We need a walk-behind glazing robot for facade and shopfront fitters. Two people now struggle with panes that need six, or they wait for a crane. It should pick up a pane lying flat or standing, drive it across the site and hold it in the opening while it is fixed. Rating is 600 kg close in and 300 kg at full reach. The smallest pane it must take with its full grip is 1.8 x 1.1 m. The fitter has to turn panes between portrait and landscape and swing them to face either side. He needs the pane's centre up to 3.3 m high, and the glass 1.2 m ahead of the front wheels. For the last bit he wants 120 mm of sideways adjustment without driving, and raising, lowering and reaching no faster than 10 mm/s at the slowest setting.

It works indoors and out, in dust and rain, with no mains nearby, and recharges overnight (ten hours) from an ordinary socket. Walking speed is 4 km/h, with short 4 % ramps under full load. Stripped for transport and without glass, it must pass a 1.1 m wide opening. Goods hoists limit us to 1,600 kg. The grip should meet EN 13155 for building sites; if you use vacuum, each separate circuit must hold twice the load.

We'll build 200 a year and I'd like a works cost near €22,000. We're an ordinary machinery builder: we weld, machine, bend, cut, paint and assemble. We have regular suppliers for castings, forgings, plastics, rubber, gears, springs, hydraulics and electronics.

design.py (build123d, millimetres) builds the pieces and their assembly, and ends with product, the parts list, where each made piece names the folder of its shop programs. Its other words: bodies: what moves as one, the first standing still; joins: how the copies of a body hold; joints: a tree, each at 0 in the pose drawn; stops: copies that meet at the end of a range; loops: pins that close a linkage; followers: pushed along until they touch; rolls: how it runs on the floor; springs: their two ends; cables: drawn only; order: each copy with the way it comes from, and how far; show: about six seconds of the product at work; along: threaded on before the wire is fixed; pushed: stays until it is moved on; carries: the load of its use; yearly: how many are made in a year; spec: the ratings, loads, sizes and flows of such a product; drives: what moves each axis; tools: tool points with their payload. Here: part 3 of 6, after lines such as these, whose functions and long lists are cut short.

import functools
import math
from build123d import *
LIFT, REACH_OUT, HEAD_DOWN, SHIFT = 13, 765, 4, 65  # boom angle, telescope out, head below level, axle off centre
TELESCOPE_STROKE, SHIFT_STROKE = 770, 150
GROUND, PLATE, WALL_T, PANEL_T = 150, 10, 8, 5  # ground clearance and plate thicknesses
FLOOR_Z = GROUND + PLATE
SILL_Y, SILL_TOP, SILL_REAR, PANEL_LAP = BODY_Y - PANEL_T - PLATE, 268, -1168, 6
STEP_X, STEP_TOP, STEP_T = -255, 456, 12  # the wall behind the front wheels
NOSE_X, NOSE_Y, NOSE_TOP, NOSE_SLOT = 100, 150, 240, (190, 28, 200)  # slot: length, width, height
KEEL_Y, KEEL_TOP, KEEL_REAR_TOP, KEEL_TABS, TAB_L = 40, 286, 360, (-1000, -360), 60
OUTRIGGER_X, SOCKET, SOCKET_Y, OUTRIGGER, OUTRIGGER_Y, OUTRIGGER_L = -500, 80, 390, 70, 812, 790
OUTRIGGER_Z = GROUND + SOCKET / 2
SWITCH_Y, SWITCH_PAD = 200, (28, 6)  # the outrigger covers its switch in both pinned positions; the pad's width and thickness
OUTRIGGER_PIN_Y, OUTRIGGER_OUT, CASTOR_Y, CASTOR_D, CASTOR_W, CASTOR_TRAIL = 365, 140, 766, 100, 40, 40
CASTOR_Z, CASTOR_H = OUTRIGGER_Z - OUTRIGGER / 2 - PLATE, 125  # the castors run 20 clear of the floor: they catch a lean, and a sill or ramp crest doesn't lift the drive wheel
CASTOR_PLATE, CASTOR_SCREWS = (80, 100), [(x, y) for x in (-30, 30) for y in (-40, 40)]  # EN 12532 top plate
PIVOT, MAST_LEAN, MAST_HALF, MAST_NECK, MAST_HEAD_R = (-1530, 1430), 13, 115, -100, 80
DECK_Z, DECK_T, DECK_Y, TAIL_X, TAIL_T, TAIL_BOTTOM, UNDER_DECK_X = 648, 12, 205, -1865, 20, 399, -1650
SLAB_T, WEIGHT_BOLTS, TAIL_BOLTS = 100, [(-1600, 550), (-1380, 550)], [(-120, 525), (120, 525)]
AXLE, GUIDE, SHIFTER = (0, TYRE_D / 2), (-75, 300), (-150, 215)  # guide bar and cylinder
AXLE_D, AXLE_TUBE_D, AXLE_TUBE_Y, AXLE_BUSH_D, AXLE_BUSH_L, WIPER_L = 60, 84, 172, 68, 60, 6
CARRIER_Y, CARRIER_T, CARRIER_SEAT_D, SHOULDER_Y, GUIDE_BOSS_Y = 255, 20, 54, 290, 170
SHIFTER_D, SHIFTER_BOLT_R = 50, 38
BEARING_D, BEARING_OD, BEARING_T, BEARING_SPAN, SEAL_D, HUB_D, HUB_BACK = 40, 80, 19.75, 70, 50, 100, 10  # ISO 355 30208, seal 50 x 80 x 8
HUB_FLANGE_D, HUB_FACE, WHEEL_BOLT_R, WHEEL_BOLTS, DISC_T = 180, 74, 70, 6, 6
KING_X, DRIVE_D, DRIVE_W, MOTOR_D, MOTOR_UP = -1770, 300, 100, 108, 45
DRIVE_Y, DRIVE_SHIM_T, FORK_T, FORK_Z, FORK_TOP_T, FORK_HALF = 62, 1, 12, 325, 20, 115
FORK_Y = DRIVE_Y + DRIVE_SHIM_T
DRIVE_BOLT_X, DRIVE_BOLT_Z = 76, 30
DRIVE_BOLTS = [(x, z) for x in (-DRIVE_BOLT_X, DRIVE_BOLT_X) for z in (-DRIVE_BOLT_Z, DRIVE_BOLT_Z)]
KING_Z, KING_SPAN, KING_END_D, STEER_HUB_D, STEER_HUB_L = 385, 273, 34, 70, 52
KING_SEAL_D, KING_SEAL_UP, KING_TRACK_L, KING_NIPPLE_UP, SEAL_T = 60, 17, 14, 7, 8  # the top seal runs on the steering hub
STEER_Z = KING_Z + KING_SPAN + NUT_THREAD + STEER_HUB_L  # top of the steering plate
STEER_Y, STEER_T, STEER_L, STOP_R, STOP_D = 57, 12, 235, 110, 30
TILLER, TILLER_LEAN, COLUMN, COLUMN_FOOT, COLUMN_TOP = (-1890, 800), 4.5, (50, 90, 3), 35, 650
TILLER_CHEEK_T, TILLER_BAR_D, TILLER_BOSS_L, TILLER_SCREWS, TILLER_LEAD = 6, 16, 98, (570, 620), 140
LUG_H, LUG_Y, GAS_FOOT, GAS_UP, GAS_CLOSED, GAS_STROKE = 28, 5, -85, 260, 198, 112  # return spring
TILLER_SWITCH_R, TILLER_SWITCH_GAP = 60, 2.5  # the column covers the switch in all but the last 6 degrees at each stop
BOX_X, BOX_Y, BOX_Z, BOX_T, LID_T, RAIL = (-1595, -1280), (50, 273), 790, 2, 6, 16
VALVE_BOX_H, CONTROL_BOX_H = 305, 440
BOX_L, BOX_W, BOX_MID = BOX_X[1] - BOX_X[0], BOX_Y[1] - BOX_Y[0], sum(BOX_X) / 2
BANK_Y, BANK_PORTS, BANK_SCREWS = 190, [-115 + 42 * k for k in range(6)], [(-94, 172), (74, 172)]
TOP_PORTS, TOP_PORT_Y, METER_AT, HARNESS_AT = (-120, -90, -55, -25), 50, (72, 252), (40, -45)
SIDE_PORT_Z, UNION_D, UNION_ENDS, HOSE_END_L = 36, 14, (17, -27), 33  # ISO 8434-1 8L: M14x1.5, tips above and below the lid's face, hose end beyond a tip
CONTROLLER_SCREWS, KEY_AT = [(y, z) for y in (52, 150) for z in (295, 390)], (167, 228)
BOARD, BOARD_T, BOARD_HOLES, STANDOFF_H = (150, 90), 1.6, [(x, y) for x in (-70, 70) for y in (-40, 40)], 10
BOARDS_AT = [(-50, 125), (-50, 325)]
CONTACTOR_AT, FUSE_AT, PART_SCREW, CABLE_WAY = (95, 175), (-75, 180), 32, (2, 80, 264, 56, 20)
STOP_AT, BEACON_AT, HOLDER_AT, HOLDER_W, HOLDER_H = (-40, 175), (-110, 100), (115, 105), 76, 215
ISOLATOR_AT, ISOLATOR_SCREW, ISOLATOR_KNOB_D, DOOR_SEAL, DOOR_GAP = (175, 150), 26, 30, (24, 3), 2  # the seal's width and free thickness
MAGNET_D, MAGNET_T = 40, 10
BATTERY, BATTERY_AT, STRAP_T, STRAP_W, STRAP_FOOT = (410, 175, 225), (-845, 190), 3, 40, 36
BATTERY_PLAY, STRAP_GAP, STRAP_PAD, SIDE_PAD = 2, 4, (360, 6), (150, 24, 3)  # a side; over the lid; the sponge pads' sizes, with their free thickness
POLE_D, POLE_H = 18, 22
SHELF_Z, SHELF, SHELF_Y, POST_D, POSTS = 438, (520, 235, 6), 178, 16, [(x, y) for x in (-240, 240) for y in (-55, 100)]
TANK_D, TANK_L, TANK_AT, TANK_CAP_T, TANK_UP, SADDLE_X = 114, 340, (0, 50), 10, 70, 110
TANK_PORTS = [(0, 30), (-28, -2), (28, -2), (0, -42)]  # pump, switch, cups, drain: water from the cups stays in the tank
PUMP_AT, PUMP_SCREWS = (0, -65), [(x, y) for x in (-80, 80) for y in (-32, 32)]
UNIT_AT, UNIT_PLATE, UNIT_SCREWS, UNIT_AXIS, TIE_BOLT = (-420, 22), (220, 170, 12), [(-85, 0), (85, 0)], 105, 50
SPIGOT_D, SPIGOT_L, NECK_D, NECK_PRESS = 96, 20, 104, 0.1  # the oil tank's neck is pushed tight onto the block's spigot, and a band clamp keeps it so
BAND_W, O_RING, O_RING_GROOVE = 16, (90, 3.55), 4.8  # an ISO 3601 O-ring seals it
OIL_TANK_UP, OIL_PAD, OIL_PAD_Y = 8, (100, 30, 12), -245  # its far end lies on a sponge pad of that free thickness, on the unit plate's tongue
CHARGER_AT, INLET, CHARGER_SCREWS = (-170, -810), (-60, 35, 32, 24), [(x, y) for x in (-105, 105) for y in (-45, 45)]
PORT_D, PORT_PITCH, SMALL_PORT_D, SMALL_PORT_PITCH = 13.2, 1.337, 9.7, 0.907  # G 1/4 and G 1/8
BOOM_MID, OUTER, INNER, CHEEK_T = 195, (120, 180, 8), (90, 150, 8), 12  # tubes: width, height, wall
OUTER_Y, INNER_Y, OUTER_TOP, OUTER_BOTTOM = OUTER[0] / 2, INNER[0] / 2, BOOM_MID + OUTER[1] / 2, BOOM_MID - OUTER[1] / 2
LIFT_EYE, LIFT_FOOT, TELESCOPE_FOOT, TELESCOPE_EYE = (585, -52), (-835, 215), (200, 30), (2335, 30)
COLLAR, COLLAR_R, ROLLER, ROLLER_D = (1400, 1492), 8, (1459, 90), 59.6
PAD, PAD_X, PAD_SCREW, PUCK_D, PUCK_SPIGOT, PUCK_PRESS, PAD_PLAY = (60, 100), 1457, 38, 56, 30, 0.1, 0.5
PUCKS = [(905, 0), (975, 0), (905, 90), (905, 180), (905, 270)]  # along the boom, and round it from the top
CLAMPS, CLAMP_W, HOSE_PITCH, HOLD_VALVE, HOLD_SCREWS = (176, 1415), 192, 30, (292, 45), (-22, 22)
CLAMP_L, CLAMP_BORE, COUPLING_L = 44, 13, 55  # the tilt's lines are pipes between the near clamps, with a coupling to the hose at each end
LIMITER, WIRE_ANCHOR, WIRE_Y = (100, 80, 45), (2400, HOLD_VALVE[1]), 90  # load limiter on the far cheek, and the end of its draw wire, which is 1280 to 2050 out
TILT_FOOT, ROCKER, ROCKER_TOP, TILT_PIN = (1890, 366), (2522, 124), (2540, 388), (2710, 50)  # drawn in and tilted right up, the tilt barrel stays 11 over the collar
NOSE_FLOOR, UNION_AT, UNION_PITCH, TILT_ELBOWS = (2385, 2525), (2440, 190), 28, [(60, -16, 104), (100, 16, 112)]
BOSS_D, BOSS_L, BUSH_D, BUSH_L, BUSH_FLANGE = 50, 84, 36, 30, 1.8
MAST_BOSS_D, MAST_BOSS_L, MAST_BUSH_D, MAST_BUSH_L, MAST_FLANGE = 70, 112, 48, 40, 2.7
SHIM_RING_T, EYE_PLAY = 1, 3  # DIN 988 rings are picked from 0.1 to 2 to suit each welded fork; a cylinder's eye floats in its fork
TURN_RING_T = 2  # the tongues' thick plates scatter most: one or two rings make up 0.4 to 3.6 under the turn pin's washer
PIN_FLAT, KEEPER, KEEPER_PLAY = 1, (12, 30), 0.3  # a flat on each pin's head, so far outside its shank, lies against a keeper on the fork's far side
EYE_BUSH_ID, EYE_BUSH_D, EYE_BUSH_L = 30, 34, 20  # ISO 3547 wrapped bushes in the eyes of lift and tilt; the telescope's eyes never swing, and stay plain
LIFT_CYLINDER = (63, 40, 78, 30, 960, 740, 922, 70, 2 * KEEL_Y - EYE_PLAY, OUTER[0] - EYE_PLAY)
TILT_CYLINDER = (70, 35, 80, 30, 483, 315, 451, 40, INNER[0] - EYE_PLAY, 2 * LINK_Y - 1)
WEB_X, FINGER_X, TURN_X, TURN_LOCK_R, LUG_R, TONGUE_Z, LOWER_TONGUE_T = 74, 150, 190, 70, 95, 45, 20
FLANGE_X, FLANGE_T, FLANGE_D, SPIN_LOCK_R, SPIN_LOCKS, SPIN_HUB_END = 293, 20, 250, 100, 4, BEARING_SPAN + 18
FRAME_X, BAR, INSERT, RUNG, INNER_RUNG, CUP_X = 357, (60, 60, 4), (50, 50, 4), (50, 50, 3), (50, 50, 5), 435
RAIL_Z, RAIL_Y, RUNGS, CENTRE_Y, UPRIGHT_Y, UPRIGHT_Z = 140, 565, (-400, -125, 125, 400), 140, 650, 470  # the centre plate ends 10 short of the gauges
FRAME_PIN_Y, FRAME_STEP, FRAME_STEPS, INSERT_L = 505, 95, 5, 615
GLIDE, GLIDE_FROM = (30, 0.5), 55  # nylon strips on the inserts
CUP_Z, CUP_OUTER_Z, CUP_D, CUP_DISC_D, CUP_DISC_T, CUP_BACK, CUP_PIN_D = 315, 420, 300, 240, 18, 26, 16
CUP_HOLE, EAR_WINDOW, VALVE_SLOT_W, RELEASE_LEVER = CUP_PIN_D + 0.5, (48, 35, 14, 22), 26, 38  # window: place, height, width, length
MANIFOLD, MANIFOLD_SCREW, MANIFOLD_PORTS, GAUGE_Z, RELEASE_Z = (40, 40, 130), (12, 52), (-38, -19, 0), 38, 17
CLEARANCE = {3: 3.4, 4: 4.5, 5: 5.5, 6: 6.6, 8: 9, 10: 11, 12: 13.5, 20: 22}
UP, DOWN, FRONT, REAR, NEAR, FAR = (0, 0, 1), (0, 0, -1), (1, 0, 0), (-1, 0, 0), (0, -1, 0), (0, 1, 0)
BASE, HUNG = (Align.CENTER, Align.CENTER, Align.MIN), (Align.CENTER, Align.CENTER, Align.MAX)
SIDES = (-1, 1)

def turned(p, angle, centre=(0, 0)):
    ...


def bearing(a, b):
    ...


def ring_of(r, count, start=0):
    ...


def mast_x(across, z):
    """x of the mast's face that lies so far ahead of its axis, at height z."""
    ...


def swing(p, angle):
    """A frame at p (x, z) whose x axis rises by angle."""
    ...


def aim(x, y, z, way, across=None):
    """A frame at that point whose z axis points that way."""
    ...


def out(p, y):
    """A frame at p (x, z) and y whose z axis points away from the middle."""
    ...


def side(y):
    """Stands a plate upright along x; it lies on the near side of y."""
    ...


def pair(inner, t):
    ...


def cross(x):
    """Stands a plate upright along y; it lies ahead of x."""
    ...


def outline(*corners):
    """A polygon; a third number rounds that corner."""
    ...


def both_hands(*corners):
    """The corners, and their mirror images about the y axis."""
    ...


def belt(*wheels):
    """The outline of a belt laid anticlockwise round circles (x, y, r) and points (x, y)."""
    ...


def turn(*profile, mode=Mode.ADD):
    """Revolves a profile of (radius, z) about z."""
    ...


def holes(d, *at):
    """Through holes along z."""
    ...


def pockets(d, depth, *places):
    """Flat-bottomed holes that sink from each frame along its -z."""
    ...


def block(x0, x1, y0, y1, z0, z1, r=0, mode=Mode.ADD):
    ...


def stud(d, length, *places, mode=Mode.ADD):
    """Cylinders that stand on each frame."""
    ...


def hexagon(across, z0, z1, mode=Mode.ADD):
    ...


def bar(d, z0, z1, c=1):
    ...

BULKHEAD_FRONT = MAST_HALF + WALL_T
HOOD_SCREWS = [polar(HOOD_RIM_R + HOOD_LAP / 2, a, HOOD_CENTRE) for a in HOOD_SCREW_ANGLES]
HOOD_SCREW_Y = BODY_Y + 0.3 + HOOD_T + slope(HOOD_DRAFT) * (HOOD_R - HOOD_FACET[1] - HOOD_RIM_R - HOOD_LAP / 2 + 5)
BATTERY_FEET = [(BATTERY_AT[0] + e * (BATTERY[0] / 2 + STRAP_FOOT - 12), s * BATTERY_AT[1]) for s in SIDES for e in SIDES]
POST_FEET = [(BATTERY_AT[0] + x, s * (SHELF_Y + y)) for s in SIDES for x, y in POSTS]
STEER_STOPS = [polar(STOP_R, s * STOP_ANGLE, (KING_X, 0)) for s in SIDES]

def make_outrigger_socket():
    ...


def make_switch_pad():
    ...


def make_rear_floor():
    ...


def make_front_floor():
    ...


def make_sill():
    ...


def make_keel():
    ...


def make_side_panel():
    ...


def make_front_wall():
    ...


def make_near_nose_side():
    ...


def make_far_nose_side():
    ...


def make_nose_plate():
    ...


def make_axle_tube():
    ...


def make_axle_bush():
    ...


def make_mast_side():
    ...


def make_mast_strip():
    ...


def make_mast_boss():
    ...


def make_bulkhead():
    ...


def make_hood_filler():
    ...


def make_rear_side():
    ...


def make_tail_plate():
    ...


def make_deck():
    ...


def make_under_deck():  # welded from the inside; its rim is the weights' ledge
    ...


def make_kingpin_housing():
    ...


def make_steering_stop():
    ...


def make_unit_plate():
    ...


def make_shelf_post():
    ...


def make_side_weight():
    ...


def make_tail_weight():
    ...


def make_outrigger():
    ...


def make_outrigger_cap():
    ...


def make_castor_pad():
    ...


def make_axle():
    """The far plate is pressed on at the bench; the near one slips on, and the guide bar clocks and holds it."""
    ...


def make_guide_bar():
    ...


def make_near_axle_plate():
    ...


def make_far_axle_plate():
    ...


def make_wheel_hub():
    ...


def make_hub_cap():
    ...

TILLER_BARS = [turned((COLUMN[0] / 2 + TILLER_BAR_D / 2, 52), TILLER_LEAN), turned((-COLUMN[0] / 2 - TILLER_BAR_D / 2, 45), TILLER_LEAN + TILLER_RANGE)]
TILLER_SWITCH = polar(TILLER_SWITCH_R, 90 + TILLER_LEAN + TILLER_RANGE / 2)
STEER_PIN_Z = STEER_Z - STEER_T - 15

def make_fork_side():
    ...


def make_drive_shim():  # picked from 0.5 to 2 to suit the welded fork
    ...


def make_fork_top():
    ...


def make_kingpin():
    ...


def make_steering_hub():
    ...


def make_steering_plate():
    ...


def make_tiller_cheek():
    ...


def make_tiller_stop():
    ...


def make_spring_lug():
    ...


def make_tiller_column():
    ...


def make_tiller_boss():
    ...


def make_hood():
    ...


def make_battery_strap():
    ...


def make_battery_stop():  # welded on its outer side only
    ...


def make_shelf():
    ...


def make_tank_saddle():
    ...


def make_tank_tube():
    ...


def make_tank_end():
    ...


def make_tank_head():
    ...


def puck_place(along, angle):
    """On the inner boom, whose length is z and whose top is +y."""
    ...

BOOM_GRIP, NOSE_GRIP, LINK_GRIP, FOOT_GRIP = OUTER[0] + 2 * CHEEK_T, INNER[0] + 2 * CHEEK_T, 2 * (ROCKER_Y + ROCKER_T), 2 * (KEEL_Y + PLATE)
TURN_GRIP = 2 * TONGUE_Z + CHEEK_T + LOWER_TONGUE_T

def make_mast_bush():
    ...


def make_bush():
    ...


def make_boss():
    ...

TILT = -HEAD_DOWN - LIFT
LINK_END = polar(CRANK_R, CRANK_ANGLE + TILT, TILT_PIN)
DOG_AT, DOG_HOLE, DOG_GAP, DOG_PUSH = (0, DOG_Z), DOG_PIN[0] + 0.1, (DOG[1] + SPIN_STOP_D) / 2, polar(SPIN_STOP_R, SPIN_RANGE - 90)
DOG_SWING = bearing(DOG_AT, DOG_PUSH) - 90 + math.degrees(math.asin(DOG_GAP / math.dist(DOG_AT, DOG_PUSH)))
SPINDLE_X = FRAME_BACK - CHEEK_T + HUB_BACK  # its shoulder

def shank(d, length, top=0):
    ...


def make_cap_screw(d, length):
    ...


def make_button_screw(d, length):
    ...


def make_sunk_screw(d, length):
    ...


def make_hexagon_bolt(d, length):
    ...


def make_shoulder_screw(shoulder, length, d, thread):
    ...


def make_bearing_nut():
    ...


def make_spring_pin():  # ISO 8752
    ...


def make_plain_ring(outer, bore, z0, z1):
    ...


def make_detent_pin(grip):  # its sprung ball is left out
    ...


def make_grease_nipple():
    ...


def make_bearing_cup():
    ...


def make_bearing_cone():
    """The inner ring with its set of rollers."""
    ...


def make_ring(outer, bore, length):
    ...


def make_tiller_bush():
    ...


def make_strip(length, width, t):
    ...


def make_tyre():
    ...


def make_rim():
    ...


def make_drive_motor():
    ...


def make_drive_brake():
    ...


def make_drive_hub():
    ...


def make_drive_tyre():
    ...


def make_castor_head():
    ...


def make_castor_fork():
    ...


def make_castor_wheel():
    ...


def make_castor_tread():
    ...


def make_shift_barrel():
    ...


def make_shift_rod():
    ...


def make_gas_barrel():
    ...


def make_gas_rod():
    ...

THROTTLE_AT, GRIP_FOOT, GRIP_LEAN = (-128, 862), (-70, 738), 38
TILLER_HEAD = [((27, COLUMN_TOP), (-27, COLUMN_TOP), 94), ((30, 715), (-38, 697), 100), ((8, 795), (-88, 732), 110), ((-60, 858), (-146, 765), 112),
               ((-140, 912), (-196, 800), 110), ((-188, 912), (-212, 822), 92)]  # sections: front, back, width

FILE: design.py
@functools.cache
def make_tiller_grip():
    with BuildPart() as p:
        with BuildLine(Plane(swing(GRIP_FOOT, GRIP_LEAN) * cross(0))) as loop:
            FilletPolyline(*both_hands((110, 0), (228, 92), (70, 178)), radius=38, close=True)
        path = Wire(loop.edges())
        with BuildSketch(Plane(path @ 0, z_dir=path % 0)):
            Circle(15)
        sweep(path=path)
    return p.part


def make_tiller_throttle():
    with BuildPart() as p:
        with Locations(aim(THROTTLE_AT[0], 0, THROTTLE_AT[1], FAR)):
            Cylinder(8, 130)
        for s in SIDES:
            extrude(Plane.XZ.offset(s * 69) * belt((*THROTTLE_AT, 20), (THROTTLE_AT[0] + 38, THROTTLE_AT[1] - 42, 9)), amount=12, both=True)
    return p.part


@functools.cache
def make_belly_button():
    with BuildPart() as p:
        with Locations(swing((-212, 852), 8)):
            Box(34, 70, 62)
        fillet(p.edges(), 10)
    return p.part


def make_tiller_head():
    x, y, wall = COLUMN
    with BuildPart() as p:
        for front, back, width in TILLER_HEAD:
            middle, depth = ((front[0] + back[0]) / 2, (front[1] + back[1]) / 2), math.dist(front, back)
            with BuildSketch(Plane(swing(middle, bearing(back, front)))):
                RectangleRounded(depth, width, 0.3 * min(depth, width) - 8)
        loft()
        with BuildSketch(Plane.XZ):  # the creep speed buttons
            with Locations((-22, 765)):
                Ellipse(24, 15, rotation=-20)
        extrude(amount=57, both=True)
        with BuildSketch(Plane.XY.offset(COLUMN_TOP)):
            RectangleRounded(x - 2 * wall - 0.2, y - 2 * wall - 0.4, 4)
        extrude(amount=-100)
        pockets(6, 16, *[aim(x / 2 - wall, 0, z, FRONT) for z in TILLER_SCREWS])
        add(make_tiller_grip(), mode=Mode.SUBTRACT)
        add(make_belly_button(), mode=Mode.SUBTRACT)
        with Locations(aim(THROTTLE_AT[0], 0, THROTTLE_AT[1], FAR)):
            Cylinder(8, 130, mode=Mode.SUBTRACT)
    return p.part


# ================================================================ bought: hydraulics
TIE_BOLTS = [(x, UNIT_AXIS + z) for x in (-TIE_BOLT, TIE_BOLT) for z in (-TIE_BOLT, TIE_BOLT)]

NECK, NECK_MIDDLE = aim(0, 0, UNIT_AXIS, NEAR), aim(0, -SPIGOT_L / 2, UNIT_AXIS, NEAR)


def make_pump_block():
    with BuildPart() as p:
        block(-100, 100, 2, 78, 0, 8)
        block(-60, 60, 0, 80, 8, 172)
        holes(CLEARANCE[10], *[(x, y + UNIT_AT[1]) for x, y in UNIT_SCREWS])
        stud(19, 30, *[aim(-60, 45, z, REAR) for z in (50, 90)])
        stud(22, 35, aim(60, 55, 130, FRONT))  # relief valve
        stud(SPIGOT_D, SPIGOT_L, NECK)
        with Locations(NECK_MIDDLE):
            Cylinder(SPIGOT_D / 2, O_RING_GROOVE, mode=Mode.SUBTRACT)
            Cylinder(O_RING[0] / 2, O_RING_GROOVE)
        stud(76, 95, NECK)  # gear pump
        stud(40, 70, aim(0, -95, UNIT_AXIS - 15, NEAR))  # suction strainer
        pockets(6, 20, *[out(at, 80) for at in TIE_BOLTS])
    return p.part


def make_pump_motor():
    with BuildPart() as p:
        block(-60, 60, 80, 88, UNIT_AXIS - 60, UNIT_AXIS + 60)
        stud(126, 175, aim(0, 80, UNIT_AXIS, FAR))
        pockets(CLEARANCE[6], 8, *[out(at, 88) for at in TIE_BOLTS])
        stud(120, 28, aim(0, 255, UNIT_AXIS, FAR))
        block(-25, 25, 120, 185, UNIT_AXIS + 58, UNIT_AXIS + 105, 3)  # start contactor
        stud(10, 22, *[aim(-60, y, UNIT_AXIS, REAR) for y in (190, 230)])
    return p.part


def make_oil_tank():
    with BuildPart() as p:
        block(-98, 98, -295, -SPIGOT_L, OIL_TANK_UP, 204, 22)
        block(-95, 95, -292, -SPIGOT_L - 3, OIL_TANK_UP + 3, 201, 19, Mode.SUBTRACT)
        stud(NECK_D, SPIGOT_L + 2, NECK)
        stud(SPIGOT_D - NECK_PRESS, SPIGOT_L + 10, NECK, mode=Mode.SUBTRACT)
        stud(42, 22, Pos(0, -215, 202))
    return p.part


def make_tank_clamp():  # its bolt lies on top, with the head forward
    r = NECK_D / 2
    with BuildPart() as p:
        Cylinder(r + 1, BAND_W)
        block(-16, 16, r - 4, r + 13, -BAND_W / 2, BAND_W / 2)
        stud(10, 6, aim(16, r + 7, 0, FRONT))
        holes(NECK_D, (0, 0))
    return p.part


def make_tank_seal():
    with BuildPart() as p:
        Torus(sum(O_RING) / 2, O_RING[1] / 2)
    return p.part


VALVE_X, BANK_TOP, FLOW_VALVE_X = (-96, -32, 32, 96), LID_T + 60, 70
# underneath: side shift, pressure, return and lift; toward the mast: tilt and telescope
BANK_MOUTHS = [aim(x, -BANK_Y, LID_T, DOWN) for x in BANK_PORTS] + [aim(x, 30 - BANK_Y, SIDE_PORT_Z, FAR) for x in TOP_PORTS]


def make_valve_bank():
    with BuildPart() as p:
        block(-132, 132, -BANK_Y - 30, -BANK_Y + 30, LID_T, BANK_TOP)
        for x in VALVE_X:
            block(x - 23, x + 23, -BANK_Y - 24, -BANK_Y + 24, BANK_TOP, BANK_TOP + 95, 3)
            stud(36, 45, *[aim(x, -BANK_Y + 24, BANK_TOP + z, FAR) for z in (28, 70)])
        stud(36, 75, aim(FLOW_VALVE_X, 30 - BANK_Y, SIDE_PORT_Z, FAR))  # proportional flow valve
        block(FLOW_VALVE_X + 15, FLOW_VALVE_X + 55, 65 - BANK_Y, 100 - BANK_Y, SIDE_PORT_Z - 15, SIDE_PORT_Z + 15, 2)  # its amplifier plug
        pockets(PORT_D, 16, *BANK_MOUTHS)
        pockets(8, 16, *[aim(x, -y, LID_T, DOWN) for x, y in BANK_SCREWS])
    return p.part


def make_hose_fitting():
    with BuildPart() as p:
        shank(PORT_D, 14)
        hexagon(19, 0, 9)
        turn((0, 9), (7, 9), (7, 13), (9.5, 14), (9.5, 42), (8, 44), (0, 44))
        holes(6, (0, 0))
    return p.part


def make_bulkhead_union():
    with BuildPart() as p:
        bar(UNION_D, *UNION_ENDS[::-1])
        hexagon(19, 0, 7)
        holes(6, (0, 0))
    return p.part


def make_hose_end():
    """Its swivel nut draws the cone, at z = 0, onto the union's tip."""
    with BuildPart() as p:
        hexagon(17, -9, 5)
        turn((0, 5), (6, 5), (6, 8), (9.5, 9), (9.5, HOSE_END_L - 2), (8, HOSE_END_L), (0, HOSE_END_L))
        pockets(UNION_D, 9, Pos(0, 0, 0))
        holes(6, (0, 0))
    return p.part


def make_hose_clamp():
    with BuildPart() as p:
        block(-CLAMP_L / 2, CLAMP_L / 2, -28, 28, 0, 30, 2)
        holes(CLEARANCE[6], (0, 0))
        stud(CLAMP_BORE, CLAMP_L, *[aim(-CLAMP_L / 2, s * HOSE_PITCH / 2, 15, FRONT) for s in SIDES], mode=Mode.SUBTRACT)
    return p.part


def make_hose_coupling():
    """The pipe's end lies in the clamp, under z = 0; the hose is crimped into the ferrule above the nut."""
    with BuildPart() as p:
        bar(CLAMP_BORE, -CLAMP_L, COUPLING_L)
        hexagon(19, 0, 14)
        bar(19, 18, COUPLING_L)
        holes(6, (0, 0))
    return p.part


def make_holding_valve():
    with BuildPart() as p:
        block(-32, 32, -34, 34, 0, 40, 2)
        holes(CLEARANCE[6], *[(0, y) for y in HOLD_SCREWS])
        stud(18, 14, *[aim(s * 32, y, 20, (s, 0, 0)) for s in SIDES for y in (-15, 15)])
    return p.part


# ================================================================ bought: vacuum
def make_vacuum_pump():
    with BuildPart() as p:
        block(-90, 90, -42, 42, 0, 4)
        block(-10, 62, -36, 36, 4, 105, 4)
        stud(62, 58, aim(-10, 0, 45, REAR))
        stud(12, 16, aim(62, 0, 88, FRONT))
        holes(CLEARANCE[6], *PUMP_SCREWS)
    return p.part


def port_part(d, thread, across, body, length, bore=0):
    """A part that screws into a port: thread, hexagon, round body."""
    with BuildPart() as p:
        shank(d, thread)
        hexagon(across, 0, 7)
        if length:
            bar(body, 7, 7 + length, 0.8)
        if bore:
            holes(bore, (0, 0))
    return p.part


def make_check_filter():
    return port_part(PORT_D, 9, 17, 30, 50, 5)


def make_vacuum_switch():
    return port_part(PORT_D, 9, 19, 28, 42)


def make_alarm_switch():
    return port_part(PORT_D, 9, 19, 26, 22)


def make_tank_fitting():
    return port_part(PORT_D, 9, 17, 15, 14, 6)


def make_tube_fitting():
    return port_part(SMALL_PORT_D, 7, 14, 14, 12, 5)


def make_tube_union():
    with BuildPart() as p:
        block(-18, 18, -24, 24, 0, 20, 2)
        stud(14, 60, *[aim(-30, s * UNION_PITCH / 2, 10, FRONT) for s in SIDES])
        stud(5, 60, *[aim(-30, s * UNION_PITCH / 2, 10, FRONT) for s in SIDES], mode=Mode.SUBTRACT)
        holes(CLEARANCE[6], (0, 0))
    return p.part


def make_screw_plug():
    return port_part(PORT_D, 9, 17, 0, 0)


def make_vacuum_gauge():
    return port_part(SMALL_PORT_D, 7, 12, 40, 24)


def make_release_valve():
    """The lever ends well behind the pane, and moves only while its latch sleeve is pulled."""
    with BuildPart() as p:
        add(port_part(SMALL_PORT_D, 7, 14, 26, 20))
        stud(14, 26, aim(0, 0, 17, REAR))
        stud(8, RELEASE_LEVER, aim(0, 0, 21, FRONT))
        stud(12, 10, aim(15, 0, 21, FRONT))
        with Locations((RELEASE_LEVER, 0, 21)):
            Sphere(10)
        pockets(5, 26, Pos(0, 0, 19))
        stud(5, 27, aim(0, 0, 17, REAR), mode=Mode.SUBTRACT)
    return p.part


def make_cup_valve():
    with BuildPart() as p:
        add(port_part(PORT_D, 12, 17, 18, 27))
        stud(14, 26, aim(0, 0, 25, FAR))
        block(-3, 3, -6, 18, 34, 39)
        pockets(6, 40, Pos(0, 0, 28))
        stud(5, 27, aim(0, 0, 25, FAR), mode=Mode.SUBTRACT)
    return p.part


# ================================================================ bought: electrics
POLES = [(-170, y) for y in (-55, 55)]


def make_battery():
    l, w, h = BATTERY
    with BuildPart() as p:
        block(-l / 2, l / 2, -w / 2, w / 2, 0, h, 5)
        stud(POLE_D, POLE_H, *[Pos(x, y, h) for x, y in POLES])
    return p.part


def make_pole_cover():  # open toward x for the lead
    with BuildPart() as p:
        bar(POLE_D + 12, 0, POLE_H + 4, 2)
        pockets(POLE_D, POLE_H, Pos(0, 0, POLE_H))
        block(0, POLE_D, -6.5, 6.5, 0, POLE_H + 0.5, mode=Mode.SUBTRACT)
    return p.part


def make_terminal_fuse():
    with BuildPart() as p:
        block(-16, 50, -16, 16, 0, POLE_H + 4, 2)
        pockets(POLE_D, POLE_H, Pos(0, 0, POLE_H))
    return p.part


def make_isolator():  # it lies behind the sheet, whose inner face is z = 0
    with BuildPart() as p:
        block(-35, 35, -30, 30, -45, 0, 2)
        stud(ISOLATOR_KNOB_D, 12, Pos(0, 0, 0))
        block(-14, 14, -4, 4, 12, 32, 2)
        stud(10, 14, *[aim(e * 16, 0, -45, DOWN) for e in SIDES])
        pockets(6, 12, *[Pos(e * ISOLATOR_SCREW, 0, 0) for e in SIDES])
    return p.part


def make_load_limiter():
    length, width, t = LIMITER
    with BuildPart() as p:
        block(-length / 2, length / 2, -width / 2, width / 2, 0, t, 3)
        stud(12, 10, *[aim(e * length / 2, 0, WIRE_Y - OUTER_Y - CHEEK_T, (e, 0, 0)) for e in SIDES])  # plug and wire outlet
        holes(CLEARANCE[6], *[(0, y) for y in HOLD_SCREWS])
    return p.part


def make_wire_anchor():
    return port_part(6, 10, 10, 8, WIRE_Y - INNER_Y - CHEEK_T - 2)


TILLER_SWITCH_IN, TILLER_SWITCH_L = STEER_Y - COLUMN[1] / 2 - TILLER_SWITCH_GAP, 25


def make_tiller_switch():
    return port_part(12, TILLER_SWITCH_IN, 17, 12, TILLER_SWITCH_L)


def make_charger():
    with BuildPart() as p:
        block(-115, 115, -60, 60, 0, 3)
        block(-92, 92, -58, 58, 3, 62)
        with Locations((0, 0, 62)), GridLocations(16, 0, 11, 1):
            Box(8, 130, 20, mode=Mode.SUBTRACT)
        x, y, w, h = INLET  # IEC 60320 C18
        block(x - w / 2, x + w / 2, y - h / 2, y + h / 2, -WALL_T, 0)
        block(x - 12, x + 12, y - 8, y + 8, -WALL_T, WALL_T, mode=Mode.SUBTRACT)
        holes(CLEARANCE[6], *CHARGER_SCREWS)
    return p.part


def make_traction_controller():
    x = BOX_L / 2 - BOX_T
    with BuildPart() as p:
        block(x - 12, x, 36, 166, 278, 407)
        block(x - 58, x - 12, 42, 160, 284, 401, 4)
        pockets(6, 12, *[aim(x, y, z, FRONT) for y, z in CONTROLLER_SCREWS])
    return p.part


def footed(length, width, height):
    with BuildPart() as p:
        block(-PART_SCREW - 8, PART_SCREW + 8, -15, 15, 0, 4)
        block(-length / 2, length / 2, -width / 2, width / 2, 4, height, 2)
        stud(8, 14, *[Pos(e * 12, 0, height) for e in SIDES])
        holes(CLEARANCE[6], *[(e * PART_SCREW, 0) for e in SIDES])
    return p.part


def make_contactor():
    return footed(48, 56, 95)


def make_fuse_box():
    return footed(48, 60, 45)


def panel_part(*head):
    """A 22 mm panel part: the panel's face is z = 0."""
    with BuildPart() as p:
        turn((0, -38), (10, -38), (10, -17), (11, -16), (11, 0), *head)
    return p.part


def make_stop_button():
    return panel_part((15, 0), (15, 10), (10, 12), (10, 20), (20, 22), (20, 32, 6), (0, 35))


def make_key_switch():
    with BuildPart() as p:
        add(panel_part((15, 0), (15, 6), (11, 10), (0, 10)))
        block(-10, 10, -1.2, 1.2, 10, 34)
    return p.part


def make_beacon():
    return panel_part((26, 0), (26, 14), (23, 16), (21, 62, 14), (0, 64))


def make_buzzer():
    return panel_part((20, 0), (25, 12), (25, 95, 8), (0, 95))


def make_battery_meter():
    with BuildPart() as p:
        block(-24, 24, -24, 24, 0, 5)
        block(-22.4, 22.4, -22.4, 22.4, -35, 0)
        block(-17, 17, -15, 15, 3, 5, mode=Mode.SUBTRACT)
        extrude(Plane.XZ * outline(*both_hands((22.4, -12), (23.1, -BOX_T))), amount=6, both=True)
    return p.part


def make_pendant():
    with BuildPart() as p:
        block(-62, 0, -42, 42, 0, 165, 10)
        stud(20, 4, *[aim(-62, y, 26 + 34 * k, REAR) for y in (-18, 18) for k in range(4)])
        stud(32, 20, Pos(-31, 0, 165))
        stud(24, 14, aim(-31, 42, 125, FAR))  # speed knob
        pockets(MAGNET_D + 0.1, MAGNET_T, aim(0, 0, 45, FRONT))
    return p.part


def make_magnet():
    with BuildPart() as p:
        Cylinder(MAGNET_D / 2, MAGNET_T, align=BASE)
    return p.part


# ================================================================ places
def spot(frame, x=0, y=0, z=0):
    return [round(v, 3) for v in (frame * Pos(x, y, z)).position]


def way(frame, v):
    return [round(c, 6) for c in (frame * Pos(*v)).position - frame.position]


def flat(p):
    return Pos(p[0], 0, p[1])


WORLD = Location()
MAST, BOOM, STICK = swing(PIVOT, MAST_LEAN), swing(PIVOT, LIFT), swing(TILLER, TILLER_LEAN)
HEAD = BOOM * swing(TILT_PIN, TILT)
ALONG_BOOM = BOOM * aim(0, 0, BOOM_MID, FRONT)
ROCKER_AT, LINK_AT = BOOM * swing(ROCKER, bearing(ROCKER, ROCKER_TOP)), BOOM * swing(ROCKER_TOP, bearing(ROCKER_TOP, LINK_END))
LIFT_TOP = turned(LIFT_EYE, LIFT, PIVOT)
LIFT_AT, LIFT_OUT = swing(LIFT_FOOT, bearing(LIFT_FOOT, LIFT_TOP)), math.dist(LIFT_FOOT, LIFT_TOP) - LIFT_CYLINDER[4]
TILT_AT, TILT_OUT = BOOM * swing(TILT_FOOT, bearing(TILT_FOOT, ROCKER_TOP)), math.dist(TILT_FOOT, ROCKER_TOP) - TILT_CYLINDER[4]
TELESCOPE_AT, SHIFTER_AT = BOOM * flat(TELESCOPE_FOOT), out(SHIFTER, NOSE_Y + PLATE)
GAS_LOW, GAS_HIGH = (TILLER[0] + GAS_FOOT, STEER_Z + LUG_H), turned((-COLUMN[0] / 2 - LUG_H, GAS_UP), TILLER_LEAN, TILLER)
GAS_AT, GAS_OUT = swing(GAS_HIGH, bearing(GAS_HIGH, GAS_LOW)), math.dist(GAS_LOW, GAS_HIGH) - GAS_CLOSED
WHEELS = [out(AXLE, SHIFT + s * SHOULDER_Y) for s in SIDES]
KING, SPINDLE, DRIVE = Pos(KING_X, 0, KING_Z), HEAD * cross(SPINDLE_X), aim(KING_X, 0, DRIVE_D / 2, NEAR)
BEARING_SETS = [(WHEELS[0], BEARING_SPAN), (WHEELS[1], BEARING_SPAN), (KING, KING_SPAN), (SPINDLE, BEARING_SPAN)]
BEARINGS = [f * at for f, span in BEARING_SETS for at in (aim(0, 0, BEARING_T, DOWN), Pos(0, 0, span - BEARING_T))]
CASTORS = [Pos(OUTRIGGER_X, s * CASTOR_Y, CASTOR_Z) for s in SIDES]
CASTOR_AXLES = [c * aim(-CASTOR_TRAIL, 0, CASTOR_D / 2 - CASTOR_H, FAR) for c in CASTORS]
BOSSES = [*[aim(GUIDE[0], s * (GUIDE_BOSS_Y - BOSS_L / 2), GUIDE[1], (0, s, 0), UP) for s in SIDES],
          BOOM * aim(ROCKER[0], 0, ROCKER[1], FAR, DOWN), HEAD * aim(0, 0, 0, FAR, REAR), HEAD * aim(TURN_X, 0, 0, UP, FAR)]
MAST_BOSS = MAST * aim(0, 0, 0, FAR, REAR)
VALVE_BOX, CONTROL_BOX = Pos(BOX_MID, -BOX_Y[0], BOX_Z), Pos(BOX_MID, BOX_Y[0], BOX_Z)
BOXES = [(VALVE_BOX, -1, VALVE_BOX_H), (CONTROL_BOX, 1, CONTROL_BOX_H)]
UNIONS, ISOLATOR = [VALVE_BOX * Pos(x, -TOP_PORT_Y, VALVE_BOX_H) for x in TOP_PORTS], CONTROL_BOX * aim(BOX_T - BOX_L / 2, *ISOLATOR_AT, REAR)
CONTROL_LID = CONTROL_BOX * Pos(0, 0, CONTROL_BOX_H)
HOLDER = CONTROL_LID * Pos(*HOLDER_AT)
PANEL_PARTS = [(CONTROL_LID * Pos(*STOP_AT), LID_T), (CONTROL_LID * Pos(*BEACON_AT), LID_T),
               (CONTROL_BOX * aim(BOX_L / 2, *KEY_AT, FRONT), BOX_T), (HOLDER * aim(STRAP_T, 0, 115, FRONT), STRAP_T)]
BOARDS = [CONTROL_BOX * aim(x, BOX_T + STANDOFF_H, z, FAR) for x, z in BOARDS_AT]
BATTERIES = [Pos(BATTERY_AT[0], s * BATTERY_AT[1], FLOOR_Z) for s in SIDES]
STOP_PADS = [b * aim(0, s * (BATTERY[1] / 2 + BATTERY_PLAY), SIDE_PAD[1] / 2, (0, -s, 0)) for b in BATTERIES for s in SIDES]
LEG_PADS = [b * aim(e * (BATTERY[0] / 2 + BATTERY_PLAY), 0, BATTERY[2] / 2, (-e, 0, 0), UP) for b in BATTERIES for e in SIDES]
# the batteries' poles from near to far, each turned toward its lead: minus, the link's two ends, plus
TERMINALS = [b * Pos(x, y, BATTERY[2]) for b in BATTERIES for x, y in POLES]
TERMINALS = [t * Rot(0, 0, a) for t, a in zip(TERMINALS, (180, 90, -90, 180))]
SHELVES = [Pos(BATTERY_AT[0], s * SHELF_Y, SHELF_Z) * Rot(0, 0, 90 - 90 * s) for s in SIDES]
TANKS = [aim(BATTERY_AT[0], s * (SHELF_Y + TANK_AT[1]), SHELF_Z + SHELF[2] + TANK_UP, FRONT) for s in SIDES]
TANK_FACES = [t * Pos(0, 0, TANK_L / 2 + TANK_CAP_T) for t in TANKS]
PUMPS = [Pos(BATTERY_AT[0], s * (SHELF_Y + PUMP_AT[1]), SHELF_Z + SHELF[2]) for s in SIDES]
UNIT, CHARGER = Pos(UNIT_AT[0], 0, KEEL_TOP + UNIT_PLATE[2]), MAST * cross(BULKHEAD_FRONT) * Pos(*CHARGER_AT)
MOUTH_PADS = [BOOM * out((PAD_X, BOOM_MID), s * (INNER_Y + PAD_PLAY)) for s in SIDES] + [BOOM * Pos(PAD_X, 0, BOOM_MID + INNER[1] / 2 + PAD_PLAY)]
HOSE_CLAMPS = [BOOM * out((u, CLAMP_W), s * (OUTER_Y + CHEEK_T)) for s in SIDES for u in CLAMPS]
COUPLINGS = [at * aim(e * CLAMP_L / 2, s * HOSE_PITCH / 2, 15, (e, 0, 0)) for at, e in zip(HOSE_CLAMPS, SIDES) for s in (1, -1)]
HOLDING_VALVE, UNION = BOOM * out(HOLD_VALVE, -OUTER_Y - CHEEK_T), BOOM * out(UNION_AT, INNER_Y + CHEEK_T)
LIMITER_AT, SWITCH_AT = BOOM * out(HOLD_VALVE, OUTER_Y + CHEEK_T), flat(TILLER) * out(TILLER_SWITCH, STEER_Y)
TAIL_PADS, FLANGE = [ALONG_BOOM * puck_place(*at) for at in PUCKS], HEAD * cross(FLANGE_X)
DOG_PIVOT = FLANGE * Pos(*DOG_AT) * Rot(0, 0, DOG_SWING)
INSERTS = [HEAD * aim(FRAME_X, s * (UPRIGHT_Y - BAR[1] / 2), z, (0, -s, 0)) for s in SIDES for z in (RAIL_Z, -RAIL_Z)]
GLIDES = [at * aim(0, s * INSERT[1] / 2, (GLIDE_FROM + INSERT_L) / 2, (0, s, 0), UP) for at in INSERTS for s in SIDES]
LOCKS = [HEAD * aim(TURN_X - TURN_LOCK_R, 0, -TONGUE_Z - LOWER_TONGUE_T, DOWN), HEAD * aim(FLANGE_X, 0, -SPIN_LOCK_R, REAR)]
CUPS = [HEAD * aim(CUP_X, y, z, FRONT, DOWN) for z in (CUP_Z, -CUP_Z) for y in (-UPRIGHT_Y, 0, UPRIGHT_Y)]
CUP_BACKS = [c * aim(0, 0, -CUP_BACK, DOWN) for c in CUPS]
INNER_RUNGS = [HEAD * Pos(FRAME_X, y, 0) * Rot(180 * (y < 0), 0, 0) for y in RUNGS[1:3]]
MANIFOLDS = [r * Pos(0, (RUNG[1] + MANIFOLD[1]) / 2, 0) for r in INNER_RUNGS]
FRAME_PINS = [HEAD * aim(FRAME_X + BAR[0] / 2, s * FRAME_PIN_Y, z, FRONT) for s in SIDES for z in (RAIL_Z, -RAIL_Z)]
OUTRIGGER_PINS = [Pos(OUTRIGGER_X, s * OUTRIGGER_PIN_Y, GROUND + SOCKET) for s in SIDES]
SWITCH_PADS = [aim(OUTRIGGER_X - SOCKET / 2, s * SWITCH_Y, OUTRIGGER_Z, REAR) for s in SIDES]


def pinned(frame, p, grip, d, keeper):
    """The head lies on the far side, and the keeper at that angle from the frame's x."""
    return frame * swing(p, keeper) * aim(0, grip / 2, 0, FAR), grip, d


# each pin: its place, grip and diameter, by the size of its washer
PINS = {"Boom pin-1": pinned(BOOM, (0, 0), BOOM_GRIP, 40, 90),
        "Lift pin-1": pinned(BOOM, LIFT_EYE, BOOM_GRIP, 30, 90), "Foot pin-1": pinned(WORLD, LIFT_FOOT, FOOT_GRIP, 30, 0),
        "Nose pin-1": pinned(BOOM, TILT_FOOT, NOSE_GRIP, 30, 0), "Nose pin-2": pinned(BOOM, ROCKER, NOSE_GRIP, 30, -90), "Nose pin-3": pinned(BOOM, TILT_PIN, NOSE_GRIP, 30, 180),
        "Turn pin-1": (HEAD * aim(TURN_X, 0, TONGUE_Z + CHEEK_T, UP, REAR), TURN_GRIP, 30),
        "Link pin-1": pinned(BOOM, ROCKER_TOP, LINK_GRIP, 30, bearing(ROCKER_TOP, ROCKER)), "Link pin-2": pinned(BOOM, LINK_END, LINK_GRIP, 30, bearing(LINK_END, TILT_PIN)),
        "Long pin-1": pinned(BOOM, TELESCOPE_FOOT, BOOM_GRIP, 20, 90), "Long pin-2": pinned(BOOM, ROLLER, BOOM_GRIP, 20, 90),
        "Short pin-1": pinned(BOOM, TELESCOPE_EYE, NOSE_GRIP, 20, 0), "Short pin-2": pinned(WORLD, TILLER, NOSE_GRIP, 20, -90)}
# its keeper, which is painted with the plate that it is welded to
KEEPERS = {"Boom pin-1": ("Pin keeper-1", "Pivot cheek-2"), "Lift pin-1": ("Pin keeper-2", "Lift lug-2"), "Foot pin-1": ("Pin keeper-3", "Keel-2"),
           "Turn pin-1": ("Pin keeper-4", "Upper tongue-1"), "Link pin-1": ("Pin keeper-5", "Rocker-2"), "Link pin-2": ("Pin keeper-6", "Carrier cheek-2"),
           "Long pin-1": ("Pin keeper-7", "Pivot cheek-2"), "Long pin-2": ("Pin keeper-8", "Collar side-2"), "Short pin-2": ("Tiller keeper-1", "Tiller cheek-2"),
           **{pin: (f"Nose keeper-{k}", "Nose cheek-2") for k, pin in enumerate(("Nose pin-1", "Nose pin-2", "Nose pin-3", "Short pin-1"), 1)}}
# where the fork takes its width from a tube, and on rocker and carrier, a ring is picked to suit it under the washer too
PIN_RINGS = {"Boom pin-1": "Large shim ring-3", "Lift pin-1": "Shim ring-7", "Nose pin-1": "Shim ring-8", "Nose pin-2": "Shim ring-9", "Nose pin-3": "Shim ring-10",
             "Turn pin-1": "Thick shim ring-1", "Link pin-1": "Shim ring-11", "Link pin-2": "Shim ring-12",
             "Long pin-1": "Small shim ring-3", "Long pin-2": "Small shim ring-4", "Short pin-1": "Small shim ring-5", "Short pin-2": "Small shim ring-6"}
PIN_RING_T = {**dict.fromkeys(PIN_RINGS, SHIM_RING_T), "Turn pin-1": TURN_RING_T}
PIN_FEET = [at * aim(0, 0, -grip - PIN_RING_T.get(pin, 0), DOWN) for pin, (at, grip, d) in PINS.items()]


def pins(piece):
    return [at for name, (at, grip, d) in PINS.items() if name.startswith(piece)]


def rings(piece):
    return [at * aim(0, 0, -grip, DOWN) for pin, (at, grip, d) in PINS.items() if PIN_RINGS.get(pin, "").startswith(piece)]


def keepers(piece):
    return [at * Pos(d / 2 + PIN_FLAT + KEEPER_PLAY, 0, 0) for pin, (at, grip, d) in PINS.items() if KEEPERS[pin][0].startswith(piece)]


def eye_seats(frame, out_by, bore, rod, tube, pin, closed, stroke, length, gland, foot, eye):
    """The bushes in a cylinder's foot and in its rod's eye: one at each end of a wide eye, one in the middle of a narrow one."""
    return [frame * aim(x, y, 0, FAR) for x, width in ((0, foot), (closed + out_by, eye))
            for y in ((1 - width / 2, width / 2 - 1 - EYE_BUSH_L) if width > 2 * EYE_BUSH_L else (-EYE_BUSH_L / 2,))]


def each(piece, places):
    return [at * piece for at in places]


def on(frames, z, points=((0, 0),)):
    return [f * Pos(x, y, z) for f in frames for x, y in points]


if __name__ == "__main__":
    assembly = Compound(children=[
        aim(OUTRIGGER_X, 0, OUTRIGGER_Z, FAR) * make_outrigger_socket(),  # Outrigger socket-1
        *each(make_switch_pad(), SWITCH_PADS),  # Switch pad
        Pos(0, 0, GROUND) * make_rear_floor(),  # Rear floor-1
        Pos(0, 0, GROUND) * make_front_floor(),  # Front floor-1
        *each(make_keel(), pair(KEEL_Y, PLATE)),  # Keel
        *each(make_sill(), pair(SILL_Y, PLATE)),  # Sill
        *each(make_side_panel(), pair(SILL_Y + PLATE, PANEL_T)),  # Side panel
        cross(STEP_X - STEP_T) * make_front_wall(),  # Front wall-1
        side(-NOSE_Y) * make_near_nose_side(),  # Near nose side-1
        side(NOSE_Y + PLATE) * make_far_nose_side(),  # Far nose side-1
        cross(NOSE_X) * make_nose_plate(),  # Nose plate-1
        aim(AXLE[0], 0, AXLE[1], FAR) * make_axle_tube(),  # Axle tube-1
        *each(make_boss(), BOSSES),  # Boss
        *each(make_mast_side(), [MAST * at for at in pair(KEEL_Y, PLATE)]),  # Mast side
        *each(make_mast_strip(), [MAST * cross(x) for x in (MAST_HALF - WALL_T, -MAST_HALF)]),  # Mast strip
        MAST_BOSS * make_mast_boss(),  # Mast boss-1
        MAST * cross(MAST_HALF) * make_bulkhead(),  # Bulkhead-1

        swing((mast_x(BULKHEAD_FRONT, 804), 804), -2.5) * make_hood_filler(),  # Hood filler-1
        *each(make_rear_side(), pair(DECK_Y - TAIL_T, TAIL_T)),  # Rear side
        cross(TAIL_X) * make_tail_plate(),  # Tail plate-1
        Pos(0, 0, DECK_Z - DECK_T) * make_deck(),  # Deck-1
        Pos(0, 0, TAIL_BOTTOM - DECK_T) * make_under_deck(),  # Under deck-1
        KING * make_kingpin_housing(),  # Kingpin housing-1
        *each(make_steering_stop(), on([WORLD], DECK_Z - DECK_T, STEER_STOPS)),  # Steering stop
        Pos(UNIT_AT[0], 0, KEEL_TOP) * make_unit_plate(),  # Unit plate-1
        *each(make_shelf_post(), on([WORLD], GROUND, POST_FEET)),  # Shelf post
        *each(make_battery_stop(), [b * at for b in BATTERIES for at in pair(BATTERY[1] / 2 + BATTERY_PLAY, PANEL_T)]),  # Battery stop
        *each(make_side_weight(), pair(DECK_Y, SLAB_T)),  # Side weight
        cross(TAIL_X - SLAB_T) * make_tail_weight(),  # Tail weight-1
        *each(make_sunk_screw(20, 120), [out(p, s * (DECK_Y + SLAB_T)) for s in SIDES for p in WEIGHT_BOLTS] + [aim(TAIL_X - SLAB_T, y, z, REAR) for y, z in TAIL_BOLTS]),  # Weight bolt
        WORLD * make_hood(),  # Hood-1
        *each(make_button_screw(5, 10), [out(p, s * HOOD_SCREW_Y) for s in SIDES for p in HOOD_SCREWS]),  # Hood screw

        *each(make_outrigger(), [aim(OUTRIGGER_X, s * OUTRIGGER_Y, OUTRIGGER_Z, (0, -s, 0)) for s in SIDES]),  # Outrigger
        *each(make_outrigger_cap(), [out((OUTRIGGER_X, OUTRIGGER_Z), s * OUTRIGGER_Y) for s in SIDES]),  # Outrigger cap
        *each(make_castor_pad(), CASTORS),  # Castor pad
        *each(make_castor_head(), CASTORS),  # Castor head
        *each(make_castor_fork(), CASTORS),  # Castor fork
        *each(make_castor_wheel(), CASTOR_AXLES),  # Castor wheel
        *each(make_castor_tread(), CASTOR_AXLES),  # Castor tread
        *each(make_button_screw(8, 12), [c * aim(x, y, -3, DOWN) for c in CASTORS for x, y in CASTOR_SCREWS]),  # Castor screw
        *each(make_detent_pin(SOCKET), OUTRIGGER_PINS),  # Outrigger pin
        *each(make_tiller_switch(), on(SWITCH_PADS, SWITCH_PAD[1])),  # Outrigger switch

        *each(make_axle_bush(), [out(AXLE, s * (AXLE_TUBE_Y - WIPER_L - AXLE_BUSH_L)) for s in SIDES]),  # Axle bush
        *each(make_ring(AXLE_BUSH_D, AXLE_D, WIPER_L), [out(AXLE, s * (AXLE_TUBE_Y - WIPER_L)) for s in SIDES]),  # Axle wiper
        *each(make_bush(), on(BOSSES[:2], BOSS_L / 2) + [b * aim(0, 0, s * BOSS_L / 2, (0, 0, s)) for b in BOSSES[2:] for s in SIDES]),  # Bush
        *each(make_mast_bush(), [MAST_BOSS * aim(0, 0, s * MAST_BOSS_L / 2, (0, 0, s)) for s in SIDES]),  # Mast bush
        *each(make_plain_ring(42, 30, 0, SHIM_RING_T), [b * aim(0, 0, s * (BOSS_L / 2 + BUSH_FLANGE), (0, 0, s)) for b in BOSSES[2:] for s in SIDES] + rings("Shim")),  # Shim ring
        *each(make_plain_ring(50, 40, 0, SHIM_RING_T), [MAST_BOSS * aim(0, 0, s * (MAST_BOSS_L / 2 + MAST_FLANGE), (0, 0, s)) for s in SIDES] + rings("Large")),  # Large shim ring
        *each(make_grease_nipple(), [b * cross(BOSS_D / 2) for b in BOSSES] + [MAST_BOSS * cross(MAST_BOSS_D / 2), flat(AXLE) * cross(AXLE_TUBE_D / 2)]
              + [KING * aim(-HUB_D / 2, 0, KING_SPAN + KING_NIPPLE_UP, REAR)]),  # Grease nipple
        aim(AXLE[0], SHIFT, AXLE[1], FAR) * make_axle(),  # Axle-1
        aim(GUIDE[0], SHIFT, GUIDE[1], FAR) * make_guide_bar(),  # Guide bar-1
        side(SHIFT - CARRIER_Y) * make_near_axle_plate(),  # Near axle plate-1
        side(SHIFT + CARRIER_Y + CARRIER_T) * make_far_axle_plate(),  # Far axle plate-1
        *each(make_sunk_screw(12, 40), [out(p, SHIFT + s * (CARRIER_Y + CARRIER_T)) for p, s in ((GUIDE, -1), (GUIDE, 1), (SHIFTER, 1))]),  # Axle plate screw
        SHIFTER_AT * make_shift_barrel(),  # Shift barrel-1
        SHIFTER_AT * Pos(0, 0, SHIFT + SHIFT_STROKE / 2) * make_shift_rod(),  # Shift rod-1
        *each(make_button_screw(8, 20), on([SHIFTER_AT], PLATE, ring_of(SHIFTER_BOLT_R, 4, 45))),  # Shift screw
        *each(make_wheel_hub(), WHEELS),  # Wheel hub
        *each(make_bearing_cup(), BEARINGS),  # Bearing cup
        *each(make_bearing_cone(), BEARINGS),  # Bearing cone
        *each(make_ring(BEARING_OD, SEAL_D, SEAL_T), on([f for f, span in BEARING_SETS], -HUB_BACK)),  # Shaft seal
        KING * Pos(0, 0, KING_SPAN + KING_SEAL_UP) * make_ring(BEARING_OD, KING_SEAL_D, SEAL_T),  # Kingpin seal-1
        *each(make_bearing_nut(), [f * Pos(0, 0, span) for f, span in BEARING_SETS]),  # Bearing nut
        *each(make_rim(), WHEELS),  # Rim
        *each(make_tyre(), WHEELS),  # Tyre
        *each(make_hub_cap(), on(WHEELS, HUB_FACE + DISC_T)),  # Hub cap
        *each(make_hexagon_bolt(12, 25), on(WHEELS, HUB_FACE + 2 * DISC_T, ring_of(WHEEL_BOLT_R, WHEEL_BOLTS, 15))),  # Wheel bolt

        KING * make_kingpin(),  # Kingpin-1
        Pos(KING_X, 0, FORK_Z) * make_fork_top(),  # Fork top-1
        *each(make_fork_side(), [Pos(KING_X, 0, DRIVE_D / 2) * at for at in pair(FORK_Y, FORK_T)]),  # Fork side
        DRIVE * make_drive_motor(),  # Drive motor-1
        DRIVE * Pos(0, MOTOR_UP, DRIVE_Y + 68) * make_drive_brake(),  # Drive brake-1
        DRIVE * make_drive_hub(),  # Drive hub-1
        DRIVE * make_drive_tyre(),  # Drive tyre-1
        *each(make_drive_shim(), [out((KING_X + e * DRIVE_BOLT_X, DRIVE_D / 2), s * DRIVE_Y) for s in SIDES for e in SIDES]),  # Drive shim
        *each(make_cap_screw(10, 25), [out((KING_X + x, DRIVE_D / 2 + z), s * (FORK_Y + FORK_T)) for s in SIDES for x, z in DRIVE_BOLTS]),  # Drive screw
        Pos(KING_X, 0, STEER_Z - STEER_HUB_L) * make_steering_hub(),  # Steering hub-1
        aim(KING_X, 0, STEER_PIN_Z, FAR) * make_spring_pin(),  # Steering pin-1
        Pos(KING_X, 0, STEER_Z - STEER_T) * make_steering_plate(),  # Steering plate-1
        *each(make_tiller_cheek(), [flat(TILLER) * at for at in pair(STEER_Y - TILLER_CHEEK_T, TILLER_CHEEK_T)]),  # Tiller cheek
        *each(make_tiller_stop(), [flat(TILLER) * aim(x, 0, z, FAR) for x, z in TILLER_BARS]),  # Tiller stop
        SWITCH_AT * make_tiller_switch(),  # Tiller switch-1
        *each(make_spring_lug(), [at * side(LUG_Y + PLATE) for at in (Pos(GAS_LOW[0], 0, STEER_Z), STICK * swing((-COLUMN[0] / 2, GAS_UP), 90))]),  # Spring lug
        STICK * make_tiller_column(),  # Tiller column-1
        STICK * side(0) * make_tiller_boss(),  # Tiller boss-1
        *each(make_tiller_bush(), [out(TILLER, s * TILLER_BOSS_L / 2) for s in SIDES]),  # Tiller bush
        STICK * make_tiller_head(),  # Tiller head-1
        STICK * make_tiller_grip(),  # Tiller grip-1
        STICK * make_tiller_throttle(),  # Tiller throttle-1
        STICK * make_belly_button(),  # Belly button-1
        *each(make_button_screw(6, 16), [STICK * aim(COLUMN[0] / 2, 0, z, FRONT) for z in TILLER_SCREWS]),  # Tiller screw
        GAS_AT * make_gas_barrel(),  # Gas spring barrel-1
        GAS_AT * Pos(GAS_OUT, 0, 0) * make_gas_rod(),  # Gas spring rod-1
        *each(make_shoulder_screw(10, 2 * LUG_Y, 8, PLATE), [out(p, -LUG_Y) for p in (GAS_LOW, GAS_HIGH)]),  # Gas spring screw

        *each(make_battery(), BATTERIES),  # Battery
        *each(make_battery_strap(), BATTERIES),  # Battery strap
        *each(make_strip(STRAP_PAD[0], STRAP_W, STRAP_PAD[1]), on(BATTERIES, BATTERY[2] + STRAP_GAP - STRAP_PAD[1])),  # Strap pad
        *each(make_strip(*SIDE_PAD), STOP_PADS + LEG_PADS),  # Side pad
        *each(make_pole_cover(), TERMINALS[:3]),  # Pole cover
        TERMINALS[3] * make_terminal_fuse(),  # Terminal fuse-1
        *each(make_cap_screw(8, 12), on([WORLD], FLOOR_Z + STRAP_T, BATTERY_FEET)),  # Strap screw
        *each(make_shelf(), SHELVES),  # Shelf
        *each(make_cap_screw(8, 16), on(SHELVES, SHELF[2], POSTS)),  # Shelf screw
        *each(make_tank_saddle(), [t * Pos(0, -TANK_UP, e * SADDLE_X) for t in TANKS for e in SIDES]),  # Tank saddle
        *each(make_tank_tube(), TANKS),  # Tank tube
        *each(make_tank_end(), on(TANKS, -TANK_L / 2 - TANK_CAP_T)),  # Tank end
        *each(make_tank_head(), on(TANKS, TANK_L / 2)),  # Tank head
        *each(make_check_filter(), on(TANK_FACES, 0, TANK_PORTS[:1])),  # Check filter
        *each(make_vacuum_switch(), on(TANK_FACES, 0, TANK_PORTS[1:2])),  # Vacuum switch
        *each(make_tank_fitting(), on(TANK_FACES, 0, TANK_PORTS[2:3])),  # Tank fitting
